**Visit to a cabinet builder for packaging lines**

They split one incoming wire into three outgoing ones, hundreds of times in a cabinet. They want a four-wire terminal block for top-hat rail that never needs retightening. We expect to sell 1,000,000 a year, and works cost must stay under 0.50 euro.

- **Rail:** IEC 60715, 35 mm over the lips, 27 mm over the trough, 7.5 mm high with 1 mm lips. It must also fit the 15 mm deep version with 1.5 mm lips. Blocks go on by hand and come off with a screwdriver, with under 40 N at the catch.
- **Room:** in a row, at most 7 mm of rail for each block. At most 100 mm across the rail, 32 mm above its lips and 16 g.
- **Wires:** copper, 0.2 to 4 mm², solid or flexible, without ferrules, all entering from the top. The 3.6 x 3.1 mm gauge of IEC 60947-1 must pass. Each wire is changed on its own with a 3.5 x 0.5 mm flat screwdriver, with under 60 N on the tool.
- **Pull-out:** 60 N for 4 mm², 40 N for 1.5 mm², 10 N for 0.2 mm².
- **Electrical:** 550 V, 30 A, 6 kV surge. At most 45 K rise. 480 A for one second. At least 8 mm from live metal to the rail.
- **Surroundings:** -60 to +105 °C, with vibration. Plastics to V-0.
- **Accessories:** our plug-in jumper comes from the top. Its blade is 3.2 mm wide and grips in a slot of 5.5 x 1.2 mm in live metal. Our markers have a 10 mm wide snap-in foot.
- **Mistakes:** a block mounted the wrong way round must be easy to see.

**Design reasoning**

**1. What the numbers ask for**

Three cases size the block:
- 60 N of upward pull on the outermost wire, which loads clamp, bar and foot
- 480 A for one second through the narrowest copper
- the 3.6 x 3.1 mm gauge, which sets the clamp opening and most of the width

**2. Four clamps in one line**

Two clamps side by side need 2 x 3.1 = 6.2 mm for the gauges alone, even with these turned. That leaves 0.8 mm of the 7 mm for copper, springs and walls. Two storeys fail on height: one storey takes 18.7 mm from the bar's underside to the top, so a second would bring 29 mm to 47.7 mm.

So the clamps stand in line, in two pairs at 13.5 mm pitch, with jumper and marker between the pairs. The body is 86 mm long, or 86.8 mm with the foot.

The width adds up from front to back: 0.1 mm gap, 1 mm copper, 3.7 mm wire passage, 0.6 mm guide and 0.6 mm back wall, together 6.0 mm.

**3. A clamp that creeping plastic cannot loosen**

Screw clamps can settle under vibration, and four screws with four cages make eight pieces. A push-in leaf needs only four, but a flexible wire without a ferrule splays against the closed leaf.

I choose four looped springs of 0.32 mm stainless spring steel 301. Each has a window that hangs on a copper tongue. The window's edge pulls the wire against one face of the tongue, and the spring's other leg bears on the opposite face. The force closes through metal alone.

- **Opening:** the window is 4.5 mm long and slopes by about 15 degrees when open. That gives 4.5 x cos 15° = 4.35 mm, less 1 mm of tongue and 0.1 mm for the strip's thickness: about 3.2 mm. It is 3.7 mm wide at its middle, for the 3.6 mm gauge.
- **Tool:** the blade slides down behind the spring's knee. Lower down the housing wall slopes 2 mm toward the tongue, and the blade drives the spring the same way. An upright seat then holds the blade, so both hands are free for the wire.
- **Stop:** the window's inner edge meets the tongue and ends the stroke, with a post behind it.
- **Stress:** the full stroke would take the bow past yield. The spring is therefore formed too open and squeezed once before use, and works elastically from then on. I estimate 21 N on a 4 mm² wire and 9 N on 0.2 mm².

**4. One piece of copper from wire to wire**

Separate tongues welded to a bar would add four pieces and four joints. I fold everything from one strip of hard, pre-tinned copper ETP. Four webs rise from the front edge and fence in the strands. From each web a tongue turns back across the bar. Its neck leans 8 degrees toward the wire and its tip bends away, so the wire meets a ridge.

- **Thickness:** the bar holds about 700 mm³ of copper, or 6.3 g. At 1.5 mm it would weigh about 9.4 g and take the block from 14 g to 17 g, past the limit. I use 1 mm.
- **Fault current:** beside the jumper slot (5.3 - 1.2) x 1 = 4.1 mm² remain, so 480 A gives 117 A/mm². A 4 mm² wire carries 120. The bar is narrower at the ends of the lances (3.5 mm²) and at the root of each neck (2.7 mm²). These places are short, and their heat spreads into wider copper within the second.

**5. A housing closed by its neighbour**

A lid would fit, at about 6.6 mm in all, but it means a million more mouldings a year. The cost aim decides: one side stays open and the next block's back wall covers it. The last block in a row gets an end plate on four pegs, because without it metal at 550 V would lie open to the hand. The plate is 0.7 mm thick and its edge stops short of the key. A flat plate would leave only 10.3 - 7.2 = 3.1 mm from the bar to its lower edge. A rib on it stands 1.7 mm into the groove round the live room and makes the way 1.2 + 1.7 + 0.7 + 1.7 + 0.4 = 5.7 mm. One plate is supplied for every row, at a cost of its own.

The material is polyamide PA6 V0. It is tough, as a moulded latch needs, and puts itself out. The pockets for the metal open to one side. A key stands 1.8 mm out of that side and enters a socket in the next block's back. Where a block is turned round so that two open sides meet, it butts on the key and leaves a gap.

**6. Holding on to two kinds of rail**

A separate steel foot would be one more piece, so hook and latch are part of the moulding. The hook reaches 1.3 mm behind one lip and the latch 1 mm behind the other. The slots are 1.6 mm high, for 1.5 mm lips. A small wedge in each slot draws a 1 mm lip onto the seat.

The outermost wire on the latch side stands 59 mm from the hooked lip edge, and the rail is 35 mm wide. A 60 N pull therefore puts 60 x 59 / 35 = about 100 N on the latch nose. A strap leads from the latch to a screwdriver pocket at the end of the block, and a fixed finger limits how far the latch can bend.

**7. Distance from live metal**

The bar lies 10.3 mm above the rail's lips. A groove round the live room, 2.2 mm deep over most of its length, lengthens the way over the joint between blocks. It is cored from behind as well, which leaves a 1.3 mm web instead of a thick lump.

**Making, at a million a year**
- **Housing:** injection moulded, with 0.5 degrees of draft. The tool opens across the width, and one slide forms the wire entries and tool slots.
- **End plate:** injection moulded from the same PA6 V0, one for each row, in a tool without slides.
- **Current bar:** progressive die, from pre-tinned strip on a carrier at its middle. Inner bend radii are 0.8 mm.
- **Clamp spring:** stamped and formed on a multi-slide, stress relieved, tumbled and preset. The tightest inner radius is 1.6 mm, five times the thickness.
- **Bought:** the rail, which belongs to the cabinet.

**Assembly**
1. Lay the bar in a nest.
2. Squeeze each spring, pass its window over a tongue and let go. Two face each way.
3. Press bar and springs into the housing's open side, with each loop round its post. Six crush ribs take up the bar's play.
4. Hook the block over one lip of the rail and swing it down until the latch snaps.
5. Press the end plate's pegs into the open side of the last block in the row.

**Check against the brief**

The model does not yet include the changes due before release: it still has the softer spring, the weaker latch and the shallower rib and groove at the end plate.
- **Works cost under 0.50 euro:** not costed, which has to be done before release. One-piece copper, no lid, no screws and a moulded foot serve it.
- **7 mm of rail:** met, 6 mm in a row. The key of the last block stands out 1.8 mm more.
- **100 mm, 32 mm, 16 g:** met, with 86.8 mm, 29 mm and 14.0 g. With the end plate's 1.8 g, the last block in a row comes to 15.8 g.
- **Both rails:** met by the slot and recess sizes, 1.6 mm for 1.5 mm lips and 35.4 mm for 35 mm. On 1.5 mm lips the latch reaches only about 0.7 mm, so its hold there is to be tested.
- **Release under 40 N:** to be tested, estimated at 26 N dry before the latch is strengthened. With 1.5 mm lips the hook's wedge shifts the rail 0.3 mm toward the latch, which makes it 26 x 1.45 / 1.15 = 33 N. Snapping on by hand is to be tested too.
- **Gauge 3.6 x 3.1 mm:** to be tested. Only about 0.1 mm is spare each way, and the round wire entry and the window's narrower ends count on the gauge's rounded shape.
- **Each wire on its own, tool under 60 N:** the four clamps are independent. The force on the tool is to be tested; I estimate 43 N sideways on the spring's knee, and 51 N once the spring is stiffened for pull-out.
- **Pull-out:** missed for 4 mm² until spring and latch are stronger, then to be tested, and the main risk. For 4 mm² I estimate 57 to 81 N against 60 N, and it depends on how well the window's edge bites. Before release the spring must become stiffer and grip with about 25 N, which lifts the low end to 57 x 25 / 21 = 68 N; the stress in its bow has to be worked out again, and the sideways force on its knee rises to about 43 x 25 / 21 = 51 N. With today's spring and the same bite, 1.5 mm² holds from about 15 x 57 / 21 = 41 N against 40 N, and 0.2 mm² from 9 x 57 / 21 = 24 N against 10 N; both need the test.
- **45 K at 30 A:** to be tested. With an estimated 0.66 milliohm from end to end, 30² x 0.00066 = 0.6 W.
- **480 A for one second:** to be tested, with an eye on the neck roots.
- **550 V and 6 kV:** missed at the end plate until its creepage path is longer, then to be tested, above all through the 0.6 mm back wall. The end plate's 5.7 mm is too short for creepage in pollution degree 3, where 500 V already asks 6.3 mm: its rib and the groove must become deeper.
- **8 mm to the rail:** met, 10.3 mm. A jumper's blade on the floor of its well also keeps 3.8 + 7.5 - 1 = 10.3 mm from the trough.
- **-60 to +105 °C with vibration:** to be tested. The springs' relaxation in heat is not worked out, nor is the hold of the end plate's pegs.
- **V-0:** to be tested at the 0.6 mm wall; the resin grade is V-0.
- **Jumper and marker:** the jumper's slot is met, at 5.5 x 1.2 mm. The marker seat widens from 9.6 to about 10.1 mm, which leaves a 10 mm foot only 0.1 mm, so its snap is to be tested.
- **Wrong way round:** met. The rail lies 6.7 mm off the block's middle, so a reversed block stands 2 x 6.7 = 13.4 mm out of line. Where two open sides meet, a gap of 1.8 mm shows as well. The bars then face each other across only 1.8 + 2 x 0.1 = 2.0 mm of air, so the block must be turned before power goes on.

Two more points stay open. Under the 100 N case, strain in the corner of the latch slot comes close to yield by estimate, and creep will lower the latch's light grip. That is too little for a block that may be live when its wire is pulled: before release the latch needs more material round this corner, how much to be worked out against the 40 N at the catch and the gap to the finger, which the latch needs to let go. The keys also mean that neighbours must be eased about 2 mm aside before a block in a row can come off; whether that suits the cabinet builder has still to be asked.

design.py (build123d, millimetres) builds the pieces and their assembly, and ends with product, the parts list, where each made piece names the folder of its shop programs. Its other words: bodies: what moves as one, the first standing still; joins: how the copies of a body hold; joints: a tree, each at 0 in the pose drawn; flexible: thin and springy; order: each copy with the way it comes from, and how far; show: about six seconds of the product at work; stands: false if it is held, hung or bolted down; mounted: what a wall, door or bench holds; flexes: a piece that bends as the hinge; bends: pressed aside as the other moves; limbs: a latch, tab or flap that bends as part of its piece; carries: the load of its use; yearly: how many are made in a year; spec: the ratings, loads, sizes and flows of such a product; turn: leaves its place by turning; tools: tool points with their payload.

FILE: design.py
"""Four-conductor spring-clamp terminal block, 4 mm2, 550 V, 30 A, on a short length of top-hat rail."""
from math import cos, radians, sin

from build123d import *


# The block's x runs from its middle, y from its open side to its back, z up from the rail's lips.
# A clamp's x runs from the spring side of its tongue toward the middle of the block.

# Rail: IEC 60715 TH 35-7.5
RAIL_W, RAIL_TROUGH, RAIL_H, RAIL_T, RAIL_R, RAIL_L = 35, 27, 7.5, 1, 0.8, 6
RAIL_X = 6.7

# Housing
LENGTH, WIDTH, HEIGHT = 86, 6, 29
END, MID = LENGTH / 2, WIDTH / 2
TOP_END, SHOULDER_Z, BELLY_Z = 38.6, 21.6, 6.7
DRAFT = 0.5
DEPTH = 5.4  # leaves a back wall of 0.6
GROOVE_DEPTH, GROOVE_STEP = 2.2, 0.6
CORING_DEPTH, SHOULDER_CORE = 2.5, [(38.1, 24.6), (40.4, 24.6), (38.1, 28.4)]  # in the back
TONGUES = (19.3, 32.8)
ENTRY_X, SADDLE, SADDLE_R = -2.25, 0.35, 7
ENTRY = [(ENTRY_X, HEIGHT, 4.8), (-2.4, 24, 4.4), (-2.65, 22, 3.85), (-2.65, 20, 3.8)]  # x, z, diameter
TOOL_X, TOOL_SLOT = 4.7, (4.2, 3.8)  # for a blade 3.5 x 0.5, ISO 2380; its inner wall leads the tip behind the spring's knee
POST_FOOT_D, POST_W, POST_HEAD_D, POST_HEAD_Z = 2.5, 1.5, 1.9, 18.5
MARKER_X, MARKER_RIB_Z, PIP_Y, PIP_D = -6.6, 28.1, 5.2, 1.4
MARKER_NOTCH = [(4.8, HEIGHT), (5.1, 27.5, 0.3), (4.6, 27.2)]
JUMPER_X, JUMPER_Y, FLOOR_SLOT = RAIL_X, 2.6, (3.6, 2.6)
SHAFT_W, SHAFT_FLOOR, SHAFT_SILL, CHAMBER_Z = 8.3, 18.2, 24.9, 16.4
PAD, PAD_Z = (5.1, 1.7), 12.7
WELL_Z, RIB_PITCH, RIB_W, RIB_H, RIB_FRONT = 3.8, 13.7, 1.3, 5.2, 2.5
PEG_HOLES, PEG_R = [(39.2, 23, 2.4, 1.7), (12.2, 13.2, 1.5, 2)], 0.65  # x, z, wide, high
PEG_DEPTH = 4.5  # for an end plate's pegs
KEY_Z, KEY_H = (3.6, 7), 1.8  # key on the open side: it butts on the rim of a neighbour that faces the wrong way
KEY_PLAY = 0.2  # in its socket in the back
BAR_PLAY = 0.2  # over the bar and beside each web
CRUSH_RIBS, CRUSH, CRUSH_L = (12.5, 26.3), 0.2, 4.3  # x, interference on the bar, length
GUIDE_PLAY, GUIDE_TAPER = 0.05, 10  # block on the back wall that faces each web

# End plate: it closes the open side of the last block in a row
PLATE_T, PLATE_RIB, PEG_L = 0.7, 1.7, 4  # the rib stands into the creepage groove
PEG_PLAY, PEG_GRIP = 0.15, 0.03  # each side: free along the block, tight across it

# Foot for IEC 60715 TH 35-7.5 and TH 35-15
RECESS, LIP_SLOT, NOSE_REACH, HOOK_REACH = 35.4, 1.6, 1, 1.3  # reach: behind a seated lip
WEDGE_L, WEDGE_H = 0.3, 0.2  # in each slot: it draws a 1.0 lip onto the seat, and a 1.5 lip bears on its end
LATCH_PRELOAD = 0.2  # the latch is drawn as moulded; the rail holds it back by this much
FOOT_END, HOOK_BACK, SOLE_Z = -43.8, 27.1, -4.1
FINGER = [(-17.7, BELLY_Z, 0.3), (-15.45, -0.7, 0.9), (-13.9, -0.7, 0.8), (-13.7, BELLY_Z, 0.3)]  # the latch's stop
FINGER_HOLLOW = [(-16.9, 6.6), (-14.8, -1.3, 0.2), (-14.7, 6.6)]
TEETH_DEPTH = 2
BEADS, BEAD_D = [(-33.8, -3.8), (-20.1, -3.4)], 1.1

# Current bar
BAR_T, BAR_R, BAR_FRONT, BAR_Z = 1, 0.8, 0.1, 10.3
BAR_W, FOLD = DEPTH - BAR_FRONT, BAR_R + BAR_T
JOGGLE_X, JOGGLE, JOGGLE_ANGLE = 15.8, 0.3, 12
JOGGLE_L = (JOGGLE - (BAR_R + FOLD) * (1 - cos(radians(JOGGLE_ANGLE)))) / sin(radians(JOGGLE_ANGLE))
JOGGLE_RUN = JOGGLE_L * cos(radians(JOGGLE_ANGLE)) + (BAR_R + FOLD) * sin(radians(JOGGLE_ANGLE))
LEDGE_Z = BAR_Z + JOGGLE
WEB_W, WEB_LOW, WEB_TOP = 5.3, 18.7, 19.3
WEB_FOOT = 4  # lanced from the bar, which keeps its whole width beside it
BAR_END = TONGUES[1] + WEB_W
NECK_W, NECK_Z = 3.3, 19.7  # it fills the window
NECK_LEAN, NECK_L = 8, 1.1  # toward the wire, so that the tip's bend is the contact ridge
TIP_ANGLE, TIP_L = 68, 1.1
JUMPER_SLOT = (5.5, 1.2)  # leaves 4.1 mm2

# Clamp spring
SPRING_T, BOW_X, BOW_R, LEG_L, LEG_LEAN = 0.32, 2.2, 1.6, 5, 2
SPRING_W = 4.7
BOW_Z = LEDGE_Z + BAR_T + BOW_R + SPRING_T
LEG_END = Vector(BOW_X, BOW_Z) + Vector(-BOW_R - SPRING_T / 2, LEG_L).rotate(Axis.Z, -LEG_LEAN)
# Flat, inner radius, angle: contact leg and bow, hollow of the back, knee, crown of the clamping leg
LOOP = [(LEG_L, BOW_R, 162), (1.7, 3, -20), (1.35, 2, 116), (1.7, 7, 27)]
TAIL_L, TAB_L = 2.7, 0.7
TOE_BEND, TOE_L = (0.1, BOW_R, 34), 0.45  # only the leg's narrow toe bears on the neck, so the leg flexes too
# A tapered slot evens the stress along the leg, which so takes more of the stroke off the bow
RELIEF = [(0.6, 1.65, 0.3), (4.6, 0.3, 0.25), (4.6, -0.3, 0.25), (0.6, -1.65, 0.3)]  # from the leg's end, across, radius
WINDOW_L, WINDOW_W = 4.5, 3.7  # opens 3.2, for gauge A4 (3.6 x 3.1) of IEC 60947-1: flexible 4 mm2
WINDOW_PLAY, WINDOW_R = 0.1, 0.1  # each side of the neck
WINDOW = [(0, NECK_W / 2 + WINDOW_PLAY), (1, WINDOW_W / 2), (2.2, WINDOW_W / 2), (WINDOW_L, NECK_W / 2 + WINDOW_PLAY)]
WINDOW += [(x, -y) for x, y in WINDOW[::-1]]  # from the clamping edge
GRIP_X = -BAR_T - 0.1  # where that edge rests on the leaning neck
# The finished bow stands so many degrees more open than it sits. It comes preset, so the whole stroke is elastic:
# the window shuts with 5.5 N, and grips 0.2 mm2 with 9 N and 4 mm2 with 21 N
BOW_PRELOAD = 10

CLAMP_Y = BAR_FRONT + BAR_T + WINDOW_W / 2  # entry, window and neck share this middle
CLAMPS = [Pos(side * x, CLAMP_Y) * Rot(Z=90 + 90 * side) for side in (-1, 1) for x in TONGUES[::side]]


def side_plane(y):
    """Sketch plane in x and z, y behind the open side; its normal points out of that side."""
    return Plane.XZ.offset(-y)


def outline(corners):
    """Face through corners (x, z) or (x, z, radius)."""
    with BuildSketch(mode=Mode.PRIVATE) as shape:
        Polygon(*[corner[:2] for corner in corners], align=None)
        for x, z, radius in (corner for corner in corners if len(corner) == 3):
            fillet(shape.vertices().sort_by_distance((x, z))[0], radius)
    return shape.sketch


def both_sides(centre, half):
    """Corners of a symmetric outline: the right half about its centre, then back along the left."""
    return [(centre + x, *rest) for x, *rest in half] + [(centre - x, *rest) for x, *rest in half[::-1]]


def drafted(sketch, start, stop):
    """A side view extruded from y = start to y = stop, narrowing by the draft."""
    with BuildPart(mode=Mode.PRIVATE) as prism:
        extrude(side_plane(start) * sketch.face(), amount=stop - start, dir=(0, 1, 0))
        draft(prism.faces().filter_by(Axis.Y, reverse=True), Plane((0, start, 0), z_dir=(0, stop - start, 0)), DRAFT)
    return prism.part


def strip(start, heading, bends, last, thickness):
    """Edge view of bent strip from the middle of one end; bends are (flat before, inner radius, angle)."""
    with BuildSketch(mode=Mode.PRIVATE) as shape:
        with BuildLine():
            ends = []
            for left in (thickness / 2, -thickness / 2):
                way = Vector(1, 0).rotate(Axis.Z, heading)
                first = at = Vector(start) + way.rotate(Axis.Z, 90) * left
                for flat, radius, angle in bends:
                    if flat:
                        Line(at, at + way * flat)
                    arc = JernArc(at + way * flat, way, radius + thickness / 2 - (left if angle > 0 else -left), angle)
                    at, way = arc @ 1, way.rotate(Axis.Z, angle)
                ends.append((first, Line(at, at + way * last) @ 1))
            for across in zip(*ends):
                Line(*across)
        make_face()
    return shape.sketch


def lip_slot(side, reach, preload=0):
    """Corners under one of the rail's lips: from the slot's wall over its wedge to the tip of its land."""
    edge, wall = RAIL_W / 2, (RECESS + LATCH_PRELOAD) / 2
    corners = [(wall, (wall - edge) * WEDGE_H / WEDGE_L - RAIL_T, 0.4), (edge - WEDGE_L, -RAIL_T - WEDGE_H),
               (edge - WEDGE_L, -LIP_SLOT, 0.1), (edge - reach, -LIP_SLOT, 0.1)]
    return [(RAIL_X + side * (x - preload), *rest) for x, *rest in corners]


def housing_profile():
    """Side view of the housing with its foot."""
    marker_seat = [*MARKER_NOTCH, (3.1, 27.7, 0.2), (2.7, 27.3, 0.2), (3.1, 26.8), (3.1, 26, 0.2), (0.45, 26, 0.2),
                   (0.45, 26.8), (0.85, 27.2), (0.8, MARKER_RIB_Z)]
    ends = both_sides(0, [(END, BELLY_Z, 0.8), (END, SHOULDER_Z, 1), (TOP_END, HEIGHT, 0.5)])
    nose, claw = lip_slot(-1, NOSE_REACH, LATCH_PRELOAD), lip_slot(1, HOOK_REACH)
    latch = [(-9.75, BELLY_Z, 0.5), (-10.55, 3.8, 3), (-12.45, 1.6, 1.5), (-12.55, -1.3, 2), (-11.85, -2.4, 0.8), (-12.4, -3.3, 0.7),
             (-14, -3.3), (-14, SOLE_Z), (-10.6, SOLE_Z, 1.5), *nose[::-1], (nose[0][0], -0.2, 0.8), (-9.9, 2, 5), (-8.65, 6.1, 0.45)]
    seat = [(-6.3, 3.8, 0.4), (-9.2, 0.7, 0.4), (-8.9, 0), (16.2, 0), (16.2, 0.75), (20.4, 0.75, 0.4), (20.9, 0)]
    hook = [(23.4, 0), (23.6, 0.3), (claw[0][0], 0.3, 0.25), *claw, (23.3, SOLE_Z, 0.6), (HOOK_BACK, SOLE_Z, 0.6), (HOOK_BACK, BELLY_Z, 0.3)]
    strut_and_pocket = [(-39.8, BELLY_Z), (-40.55, BELLY_Z), (-41.45, -3.3, 0.6), (-42.9, -3.3, 0.6), (-42.9, -2.1, 0.5),
                        (-42.3, -1.6, 0.2), (-43.1, 0.3, 0.3), (FOOT_END, 0.3, 0.3), (FOOT_END, SOLE_Z, 0.6), (-40.8, -4.4)]
    with BuildSketch(mode=Mode.PRIVATE) as profile:
        add(outline(ends[:3] + both_sides(MARKER_X, marker_seat) + ends[3:] + FINGER + latch + seat + hook))
        add(outline(strut_and_pocket))
        fillet([profile.vertices().sort_by_distance(root)[0] for root in strut_and_pocket[:2]], 0.4)
        with BuildLine():  # strap by which a screwdriver in the pocket draws the latch back
            upper = ThreePointArc((-14, -3.3), (-30, -3.9), (-41.1, -3.6))
            lower = ThreePointArc((-14, SOLE_Z), (-30, -4.7), strut_and_pocket[-1])
            Line(upper @ 0, lower @ 0)
            Line(upper @ 1, lower @ 1)
        make_face()
        with Locations(*BEADS):
            Circle(BEAD_D / 2)
        add(outline([(-7.7, 1, 0.5), (-3.3, 1, 0.4), (-5.5, 3.1, 0.5)]), mode=Mode.SUBTRACT)  # eye of the seat's brace
    return profile.sketch


def live_room():
    """Side view of the room for bar and springs, open down to the back wall."""
    wall, left, right = -WEB_W - BAR_PLAY, JUMPER_X - SHAFT_W / 2, JUMPER_X + SHAFT_W / 2
    roof = BAR_Z + BAR_T + BAR_PLAY
    blade_seat = [(5.1, LEDGE_Z), (5.1, 13.5, 1)]  # upright, so that a screwdriver pushed home stays
    clamp_room = [(wall, LEDGE_Z), *blade_seat, (7.1, 17.2, 1.5), (6.9, 21.5), (6, 21.5), (2.6, 25.1), (2.5, 21.3), (1.9, 21.3),
                  (1.5, 24), (-1.1, 22.5, 1), (-1.4, 21.3, 0.3), (-7.2, 20), (-7.2, 17.9), (wall, 18.3, 0.3)]
    bar_slot = [(JOGGLE_X + 0.4, BAR_Z), (JOGGLE_X + 2, LEDGE_Z), (BAR_END, LEDGE_Z), (BAR_END, roof + JOGGLE),
                (JOGGLE_X, roof + JOGGLE), (JOGGLE_X, roof)]
    chambers = [(-10.2, roof), (right, roof), (right, CHAMBER_Z, 0.2), (left, CHAMBER_Z, 0.2), (left, 12.3, 0.3), (1.6, 12.3, 0.3),
                (1.6, CHAMBER_Z, 0.2), (0.6, CHAMBER_Z), (0.6, 25.3, 0.2), (-11.4, 25.3, 0.6), (-11.4, 14.9, 0.2), (-10.2, 14.9, 0.9)]
    well = [(7.9, WELL_Z), (12.6, 8.5), (12.6, LEDGE_Z)]  # for a jumper's blade
    rib_heads = ([(-0.9, 8.4), (0.6, 8.4), (0.6, 9.3), (-0.9, 9.3)],
                 [(right, BAR_Z), (right, 9.1), (12.8, 9.1), (12.8, 8.4), (14.3, 8.4), (14.3, BAR_Z)])
    with BuildSketch(mode=Mode.PRIVATE) as clamp:
        add(outline(clamp_room))
        with Locations((BOW_X, BOW_Z)):  # post: the bow wraps round its foot, and its head backs up the window's stop
            Circle(POST_FOOT_D / 2, mode=Mode.SUBTRACT)
            Rectangle(POST_W, POST_HEAD_Z - BOW_Z, align=(Align.CENTER, Align.MIN), mode=Mode.SUBTRACT)
        with Locations((BOW_X, POST_HEAD_Z)):
            Circle(POST_HEAD_D / 2, mode=Mode.SUBTRACT)
    with BuildSketch(mode=Mode.PRIVATE) as room:
        with Locations(*[(-x, 0) for x in TONGUES]):
            add(clamp.sketch)
        mirror(about=Plane.YZ)
        add([outline(both_sides(0, bar_slot)), outline(chambers), outline(both_sides(JUMPER_X, well))])
        add([outline(head) for head in rib_heads], mode=Mode.SUBTRACT)
        with Locations((JUMPER_X, WELL_Z)), GridLocations(RIB_PITCH, 0, 2, 1):  # round feet of the ribs
            SlotOverall(1.9, RIB_W + 0.1, rotation=90, mode=Mode.SUBTRACT)
    return room.sketch


def groove():
    """Side view of the creepage groove round the live room."""
    end = [(39.2, 9.1, 0.3), (39.2, 16.4, 0.4), (40.7, 16.4, 0.2), (40.7, SHOULDER_Z, 0.7), (42.2, SHOULDER_Z, 0.7), (42.2, 7.6, 0.3)]
    lower = [(22.5, 7.6, 0.4), (22.5, 6.7), (24.3, 3.5), (24.3, 1.6, 0.7), (16.3, 1.6), (15.7, 1), (-2.1, 1), (-8.8, 7.6)]
    upper = both_sides(JUMPER_X, [(-14.7, 9.1), (-8.3, 2.7)])
    return outline(end + lower + [(-x, *rest) for x, *rest in end[::-1]] + upper)


def over_latch():
    """The stretch of the groove that steps back above the latch."""
    return outline([(-14, 3), (-7.9, 3), (-0.9, 10), (-14, 10)])


def back_coring():
    """Groove, finger and shoulders are cored from the back for even walls, and a socket takes the next block's key"""
    low, high = KEY_Z[0] - KEY_PLAY, KEY_Z[1] + 1
    with BuildPart(mode=Mode.PRIVATE) as coring:
        for hollow in (groove(), outline(FINGER_HOLLOW)):
            add(drafted(hollow, WIDTH, WIDTH - CORING_DEPTH))
        add(drafted(over_latch(), 0, WIDTH - CORING_DEPTH + GROOVE_STEP), mode=Mode.SUBTRACT)
        add(drafted(outline([(22, low), (HOOK_BACK + 1, low), (HOOK_BACK + 1, high), (22, high)]), WIDTH, WIDTH - KEY_H - KEY_PLAY))
        for side in (-1, 1):
            add(drafted(outline([(side * x, z, 0.4) for x, z in SHOULDER_CORE[::side]]), WIDTH, WIDTH - PEG_DEPTH))
    return coring.part


def jumper_shaft(floor):
    """Side view of the shaft above a height, with a marker seat at its mouth."""
    return outline(both_sides(JUMPER_X, [*MARKER_NOTCH, (SHAFT_W / 2, MARKER_NOTCH[-1][1]), (SHAFT_W / 2, floor)]))


def top_openings():
    """Wire entries, tool slots and the slot in the jumper shaft's floor."""
    with BuildPart(mode=Mode.PRIVATE) as pair:
        for x, z, diameter in ENTRY:
            with BuildSketch(Plane.XY.offset(z)), Locations((x, 0)):
                Circle(diameter / 2)
        loft(ruled=True)
        with BuildSketch(Plane.XY.offset(HEIGHT)), Locations((TOOL_X, 0)):
            Rectangle(*TOOL_SLOT)
        extrude(amount=ENTRY[-1][1] - HEIGHT, taper=DRAFT)
    with BuildPart(mode=Mode.PRIVATE) as openings:
        with Locations(*CLAMPS):
            add(pair.part)
        with BuildSketch(Plane.XY.offset(HEIGHT)), Locations((JUMPER_X, JUMPER_Y)):
            Rectangle(*FLOOR_SLOT)
        extrude(amount=CHAMBER_Z - 0.1 - HEIGHT, taper=DRAFT)
    return openings.part


def crush_rib():
    """A cone that lies half in a wall and grows toward the back, until it stands into the bar"""
    with BuildPart(mode=Mode.PRIVATE) as rib:
        Cone(BAR_PLAY + CRUSH, BAR_PLAY / 2, CRUSH_L, rotation=(90, 0, 0), align=(Align.CENTER, Align.CENTER, Align.MIN))
    return rib.part


def make_housing():
    teeth = outline([(11.2, 0.5), (16.4, -1.9, 0.5), (16.9, -0.7), (18.1, -2.1, 0.6), (18.9, -0.9), (19, 0.1), (20.2, 0.9),
                     (19.5, 0.9), (16.9, -0.4), (15.9, 0.5)])  # they reach into the trough and leave room for the deep rail's wall
    key = outline([(22.6, KEY_Z[1]), (24.3, KEY_Z[0]), (HOOK_BACK, KEY_Z[0]), (HOOK_BACK, KEY_Z[1])])
    pockets = [(live_room(), DEPTH), (jumper_shaft(SHAFT_FLOOR), DEPTH), (jumper_shaft(SHAFT_SILL), WIDTH), (groove(), GROOVE_DEPTH),
               (groove() & over_latch(), GROOVE_DEPTH + GROOVE_STEP), (outline(FINGER_HOLLOW), GROOVE_DEPTH)]
    pockets += [(Pos(side * x, z) * RectangleRounded(*size, PEG_R), PEG_DEPTH) for x, z, *size in PEG_HOLES for side in (-1, 1)]
    roof, wall = BAR_Z + BAR_T + BAR_PLAY, -WEB_W - 2 * BAR_PLAY
    over_bar, by_tongue = LEDGE_Z + BAR_T + GUIDE_PLAY, -BAR_T - GUIDE_PLAY
    guide = outline([(wall, over_bar), (by_tongue, over_bar), (by_tongue, WEB_TOP), (wall, WEB_LOW)])
    rib = crush_rib()
    with BuildPart() as housing:
        add(drafted(housing_profile(), 0, WIDTH))
        add(drafted(teeth, 0, TEETH_DEPTH))
        add(drafted(key, 0, -KEY_H))
        for pocket, depth in pockets:
            add(drafted(pocket, 0, depth), mode=Mode.SUBTRACT)
        add(back_coring(), mode=Mode.SUBTRACT)
        add(top_openings(), mode=Mode.SUBTRACT)
        with BuildSketch(side_plane(0)):  # a shallow saddle across each wire entry
            with Locations(*both_sides(0, [(x - ENTRY_X, HEIGHT + SADDLE_R - SADDLE) for x in TONGUES])):
                Circle(SADDLE_R)
        extrude(amount=-WIDTH, mode=Mode.SUBTRACT)
        with BuildSketch(side_plane(DEPTH)), Locations((JUMPER_X, WELL_Z)), GridLocations(RIB_PITCH, 0, 2, 1):  # ribs under the bar
            Rectangle(RIB_W, RIB_H, align=(Align.CENTER, Align.MIN))
        extrude(amount=DEPTH - RIB_FRONT)
        with BuildSketch(side_plane(DEPTH)), Locations((JUMPER_X, PAD_Z)):  # pad behind a jumper's blade
            RectangleRounded(*PAD, 0.3)
        extrude(amount=DEPTH - JUMPER_Y - JUMPER_SLOT[1] / 2)
        with BuildSketch(side_plane(DEPTH)):  # guides hold the bar down, back each tongue and carry the tail's rear edge
            with Locations(*[(-x, 0) for x in TONGUES]):
                add(guide)
            mirror(about=Plane.YZ)
        extrude(amount=DEPTH - CLAMP_Y - WINDOW_W / 2, taper=GUIDE_TAPER)
        with Locations(*[(side * x, DEPTH, roof + (JOGGLE if x > JOGGLE_X else 0)) for x in CRUSH_RIBS for side in (-1, 1)]):
            add(rib)
        with Locations(*both_sides(0, [(BAR_END + BAR_PLAY, DEPTH, LEDGE_Z + 0.7 * BAR_T)])):  # these centre the bar
            add(rib)
        with BuildSketch(Plane.XY.offset(HEIGHT)), Locations((MARKER_X, PIP_Y)):  # pip on the marker rib
            Circle(PIP_D / 2)
        pip = extrude(amount=MARKER_RIB_Z - 0.3 - HEIGHT)
        fillet(pip.edges().sort_by(Axis.Z)[-1], 0.5)
    return housing.part


def make_end_plate():
    """Plate over the open side, with pegs and a rib for the groove; its edge leaves the key and the latch free."""
    cover = outline(both_sides(0, [(42.8, 7.2), (42.8, 21.5, 1), (38.4, 28.6, 0.5)])
                    + [(-9.1, 7.2), (-2.5, 0.6), (22.3, 0.6), (22.3, 7.2)])
    rib = outline([(41.8, 8), (41.8, 21), (41.1, 21), (41.1, 8.7), (21.6, 8.7), (15.2, 2.3), (-1.8, 2.3), (-8.2, 8.7),
                   (-41.1, 8.7), (-41.1, 21), (-41.8, 21), (-41.8, 8), (-8.5, 8), (-2.1, 1.6), (15.5, 1.6), (21.9, 8)])
    pegs = [Pos(side * x, z) * RectangleRounded(wide - 2 * PEG_PLAY, high + 2 * PEG_GRIP, PEG_R - PEG_PLAY)
            for x, z, wide, high in PEG_HOLES for side in (-1, 1)]
    with BuildPart() as plate:
        add(drafted(cover, 0, -PLATE_T))
        add(drafted(rib, 0, PLATE_RIB))
        for peg in pegs:
            add(drafted(peg, 0, PEG_L))
    return plate.part


def web_and_tongue():
    """One clamp's share of the bar: a web folded up from the front edge, and a tongue folded back from the web."""
    foot, tongue = LEDGE_Z + FOLD, BAR_FRONT + FOLD
    front, back = CLAMP_Y - NECK_W / 2, CLAMP_Y + NECK_W / 2
    neck = [(NECK_Z - WEB_TOP, BAR_R, NECK_LEAN), (NECK_L, BAR_R, -TIP_ANGLE)]
    with BuildPart(mode=Mode.PRIVATE) as stand:
        with BuildSketch(side_plane(front)):  # neck through the window; its tip leads the wire in and keeps the spring on
            add(strip((-BAR_T / 2, WEB_TOP), 90, neck, TIP_L, BAR_T))
        extrude(amount=front - back)
        with BuildSketch(Plane.YZ):  # it flares out over the tongue's bend
            Polygon((front, WEB_TOP), (tongue, WEB_TOP), (front, NECK_Z), align=None)
        extrude(amount=-BAR_T, mode=Mode.SUBTRACT)
        with BuildSketch(Plane.XY.offset(foot)):
            add(strip((-WEB_W, BAR_FRONT + BAR_T / 2), 0, [(WEB_W - FOLD, BAR_R, 90)], DEPTH - tongue, BAR_T))
        extrude(amount=WEB_TOP - foot)
        with BuildSketch(side_plane(0)):  # the web's sloping top guides the spring's tail
            Polygon((-WEB_W, WEB_LOW), (-FOLD, WEB_TOP), (-WEB_W, WEB_TOP), align=None)
        extrude(amount=-tongue, mode=Mode.SUBTRACT)
        with BuildSketch(Plane.YZ.offset(-WEB_W)):  # bend at the web's foot
            add(strip((BAR_FRONT + BAR_T / 2, foot), -90, [(0, BAR_R, 90)], BAR_T, BAR_T))
        extrude(amount=WEB_FOOT)
    return stand.part


def make_current_bar():
    joggle = [(JOGGLE_X, BAR_R, -JOGGLE_ANGLE), (JOGGLE_L, BAR_R, JOGGLE_ANGLE)]
    stand = web_and_tongue()
    with BuildPart() as bar:
        with BuildSketch(side_plane(BAR_FRONT)):
            add(strip((0, BAR_Z + BAR_T / 2), 180, joggle, BAR_END - JOGGLE_X - JOGGLE_RUN, BAR_T))
        extrude(amount=-BAR_W)
        with BuildSketch(), Locations(*[(-x - WEB_W + WEB_FOOT / 2, BAR_FRONT) for x in TONGUES]):  # where the webs' feet bend up
            Rectangle(WEB_FOOT, 2 * FOLD)
        extrude(amount=HEIGHT, mode=Mode.SUBTRACT)
        with Locations(*[(-x, 0) for x in TONGUES]):
            add(stand)
        mirror(about=Plane.YZ)
        with BuildSketch(), Locations((JUMPER_X, JUMPER_Y)):
            SlotOverall(*JUMPER_SLOT)
        extrude(amount=HEIGHT, mode=Mode.SUBTRACT)
    return bar.part


def make_clamp_spring():
    with BuildPart() as spring:
        with BuildSketch(Plane.XZ):
            add(strip(LEG_END, -90 - LEG_LEAN, LOOP, TAIL_L + TAB_L, SPRING_T))
        extrude(amount=SPRING_W / 2, both=True)
        tail_end = spring.faces().sort_by(Axis.X)[0]
        chamfer(tail_end.edges().filter_by(Axis.Y, reverse=True), TAB_L)
        with BuildSketch(Plane.XY.offset(NECK_Z)), Locations((GRIP_X, 0)):  # window: one edge grips, the other ends the stroke
            add(outline([(*corner, WINDOW_R) for corner in WINDOW[::-1]]))
        extrude(amount=HEIGHT - NECK_Z, mode=Mode.SUBTRACT)
        with BuildSketch(Pos(LEG_END.X, 0, LEG_END.Y) * Rot(Y=90 + LEG_LEAN)):
            add(outline(RELIEF[::-1]))
        extrude(amount=SPRING_T, both=True, mode=Mode.SUBTRACT)
        with BuildSketch(Plane.XZ):
            add(strip(LEG_END, 90 - LEG_LEAN, [TOE_BEND], TOE_L, SPRING_T))
        extrude(amount=NECK_W / 2, both=True)
    return spring.part


def make_rail():
    lip = (RAIL_W - RAIL_TROUGH) / 2 - RAIL_R
    wall, floor = (size - 2 * (RAIL_R + RAIL_T) for size in (RAIL_H, RAIL_TROUGH))
    bends = [(lip, RAIL_R, -90), (wall, RAIL_R, 90), (floor, RAIL_R, 90), (wall, RAIL_R, -90)]
    with BuildPart() as rail:
        with BuildSketch(Plane.XZ):
            add(strip((-RAIL_W / 2, RAIL_H - RAIL_T / 2), 0, bends, lip, RAIL_T))
        extrude(amount=-RAIL_L)
    return rail.part


if __name__ == "__main__":
    on_rail, spring = Pos(Z=RAIL_H), make_clamp_spring()
    assembly = Compound(children=[
        Pos(X=RAIL_X) * make_rail(),  # Rail-1
        on_rail * make_housing(),  # Housing-1
        on_rail * make_current_bar(),  # Current bar-1
        on_rail * make_end_plate(),  # End plate-1
        *[on_rail * clamp * spring for clamp in CLAMPS],  # Clamp spring
    ])

SPRINGS = {n + 1: f"Clamp spring-{n + 1}" for n in range(len(CLAMPS))}
# A screwdriver behind the knee opens a window to its stop. The loop is a hairpin whose two arms share the bend: the contact leg
# gives, so that the bow rolls while the toe stays on the neck, and the back bends on from the bow.
ROLL, SWING, LEG_ROOT, BACK_ROOT = 10, 16, (1.2, 12.1), (3.85, 13)
GIVE = {"bow": (*LEG_ROOT, ROLL), "leg": (*LEG_ROOT, -ROLL), "back": (*BACK_ROOT, SWING)}  # leg and back: as seen from the bow


def flexure(n, zone):
    """Where a zone of spring n bends, and how far toward the wire entry."""
    x, z, degrees = GIVE[zone]
    place = Pos(Z=RAIL_H) * CLAMPS[n - 1] * Pos(x, 0, z)
    return {"name": f"{zone} {n}", "at": list(place.position), "axis": list(-place.y_axis.direction), "range": sorted([0, degrees])}


def over_tongue(n):
    """A squeezed spring's way along its tongue's bent tip, from its place outward."""
    return [[2 * CLAMPS[n - 1].x_axis.direction.X, 0, 3], [0, 0, 12]]


product = {
    "name": "4-conductor DIN rail terminal block",
    "yearly": 1000000,
    "pieces": {
        "Housing": {"folder": "housing", "material": "PA6 V0", "finish": "#cbc7bc plastic"},
        "Current bar": {"folder": "current_bar", "material": "copper ETP", "finish": "tin"},  # pre-tinned strip
        "Clamp spring": {"folder": "clamp_spring", "material": "stainless spring steel 301", "finish": "stainless steel", "flexible": True},
        "End plate": {"folder": "end_plate", "material": "PA6 V0", "finish": "#cbc7bc plastic"},  # one for each row
        "Rail": {"bought": "DIN rail IEC 60715 TH 35-7.5, cut to length", "material": "steel DC01", "finish": "zinc steel", "grams": 2.1},
    },
    "bodies": {"block": ["Rail-1", "Housing-1", "Current bar-1", "End plate-1"], **{f"clamp {n}": [copy] for n, copy in SPRINGS.items()}},
    "joins": [
        # The latch is a closed frame that presses on the lip with 5 N: 26 N draw it 1.15 to let go, and the finger stops it at 1.9
        ["Housing-1", "Rail-1", "snap"],
        ["Current bar-1", "Housing-1", "press"],  # on six crush ribs
        ["End plate-1", "Housing-1", "press"],  # on four pegs
        # Each spring is squeezed over its tongue's bent tip, then clamps the tongue by its own preload
        *[[copy, "Current bar-1", "snap"] for copy in SPRINGS.values()]],
    "joints": [{**flexure(n, "bow"), "type": "hinge", "on": "block", "moves": f"clamp {n}", "flexes": copy} for n, copy in SPRINGS.items()],
    "limbs": [limb for n, copy in SPRINGS.items() for limb in (
        {**flexure(n, "leg"), "of": copy, "box": [[-0.1, -MID, LEDGE_Z], [LEG_ROOT[0], MID, 20.2]]},
        {**flexure(n, "back"), "of": copy, "box": [[-5, -MID, BACK_ROOT[1]], [8, MID, HEIGHT]]})],
    "bends": [[copy, "Current bar-1"] for copy in SPRINGS.values()],  # each tail on its web
    "order": [{"put": ["Rail-1"]},
              {"group": "insert", "steps": [{"put": ["Current bar-1"]}, *[{"put": [SPRINGS[n]], "path": over_tongue(n)} for n in (1, 4, 2, 3)]]},
              {"group": "block", "steps": [{"put": ["Housing-1"]}, {"put": ["@insert"], "from": [0, -1, 0], "travel": 10}]},
              {"put": ["@block"], "turn": {"at": [RAIL_X + RAIL_W / 2 - 0.8, MID, RAIL_H - 0.3], "axis": [0, 1, 0], "angle": 15},
               "path": [[2, 0, 0], [0, 0, 15]]},  # hooked over one lip, then swung down until the latch snaps
              {"put": ["End plate-1"], "from": [0, -1, 0], "travel": 10}],
    "show": [{"move": {f"{zone} {n}": opened * give for n in pair for zone, (*_, give) in GIVE.items()}, "seconds": 1.5}
             for pair in ((1, 4), (2, 3)) for opened in (1, 0)],
    "carries": [{"on": ["Current bar-1"], "newtons": 60, "way": [0, 0, 1]}],  # pull on a 4 mm2 wire; the spring takes a share
    "stands": False,
    "mounted": ["Rail-1"],
    "spec": {"mates": [["Housing-1", "DIN foot"], ["Rail-1", "DIN rail", [RAIL_X, RAIL_L / 2, RAIL_H], [0, 0, 1]]],
             "swap": {"pull": [0, 0, 1], "grip": "Housing-1", "release": "latch", "live": False, "tools": True},  # it swings off
             "volts": 550, "amps": 30, "hz": 50, "ka": 0.48, "bil_kv": 6, "watts_lost": 0.6, "cooling": "AN", "celsius": [-60, 105],
             "size": [END - FOOT_END, KEY_H + WIDTH, RAIL_H + HEIGHT], "grams": 17.9},
}
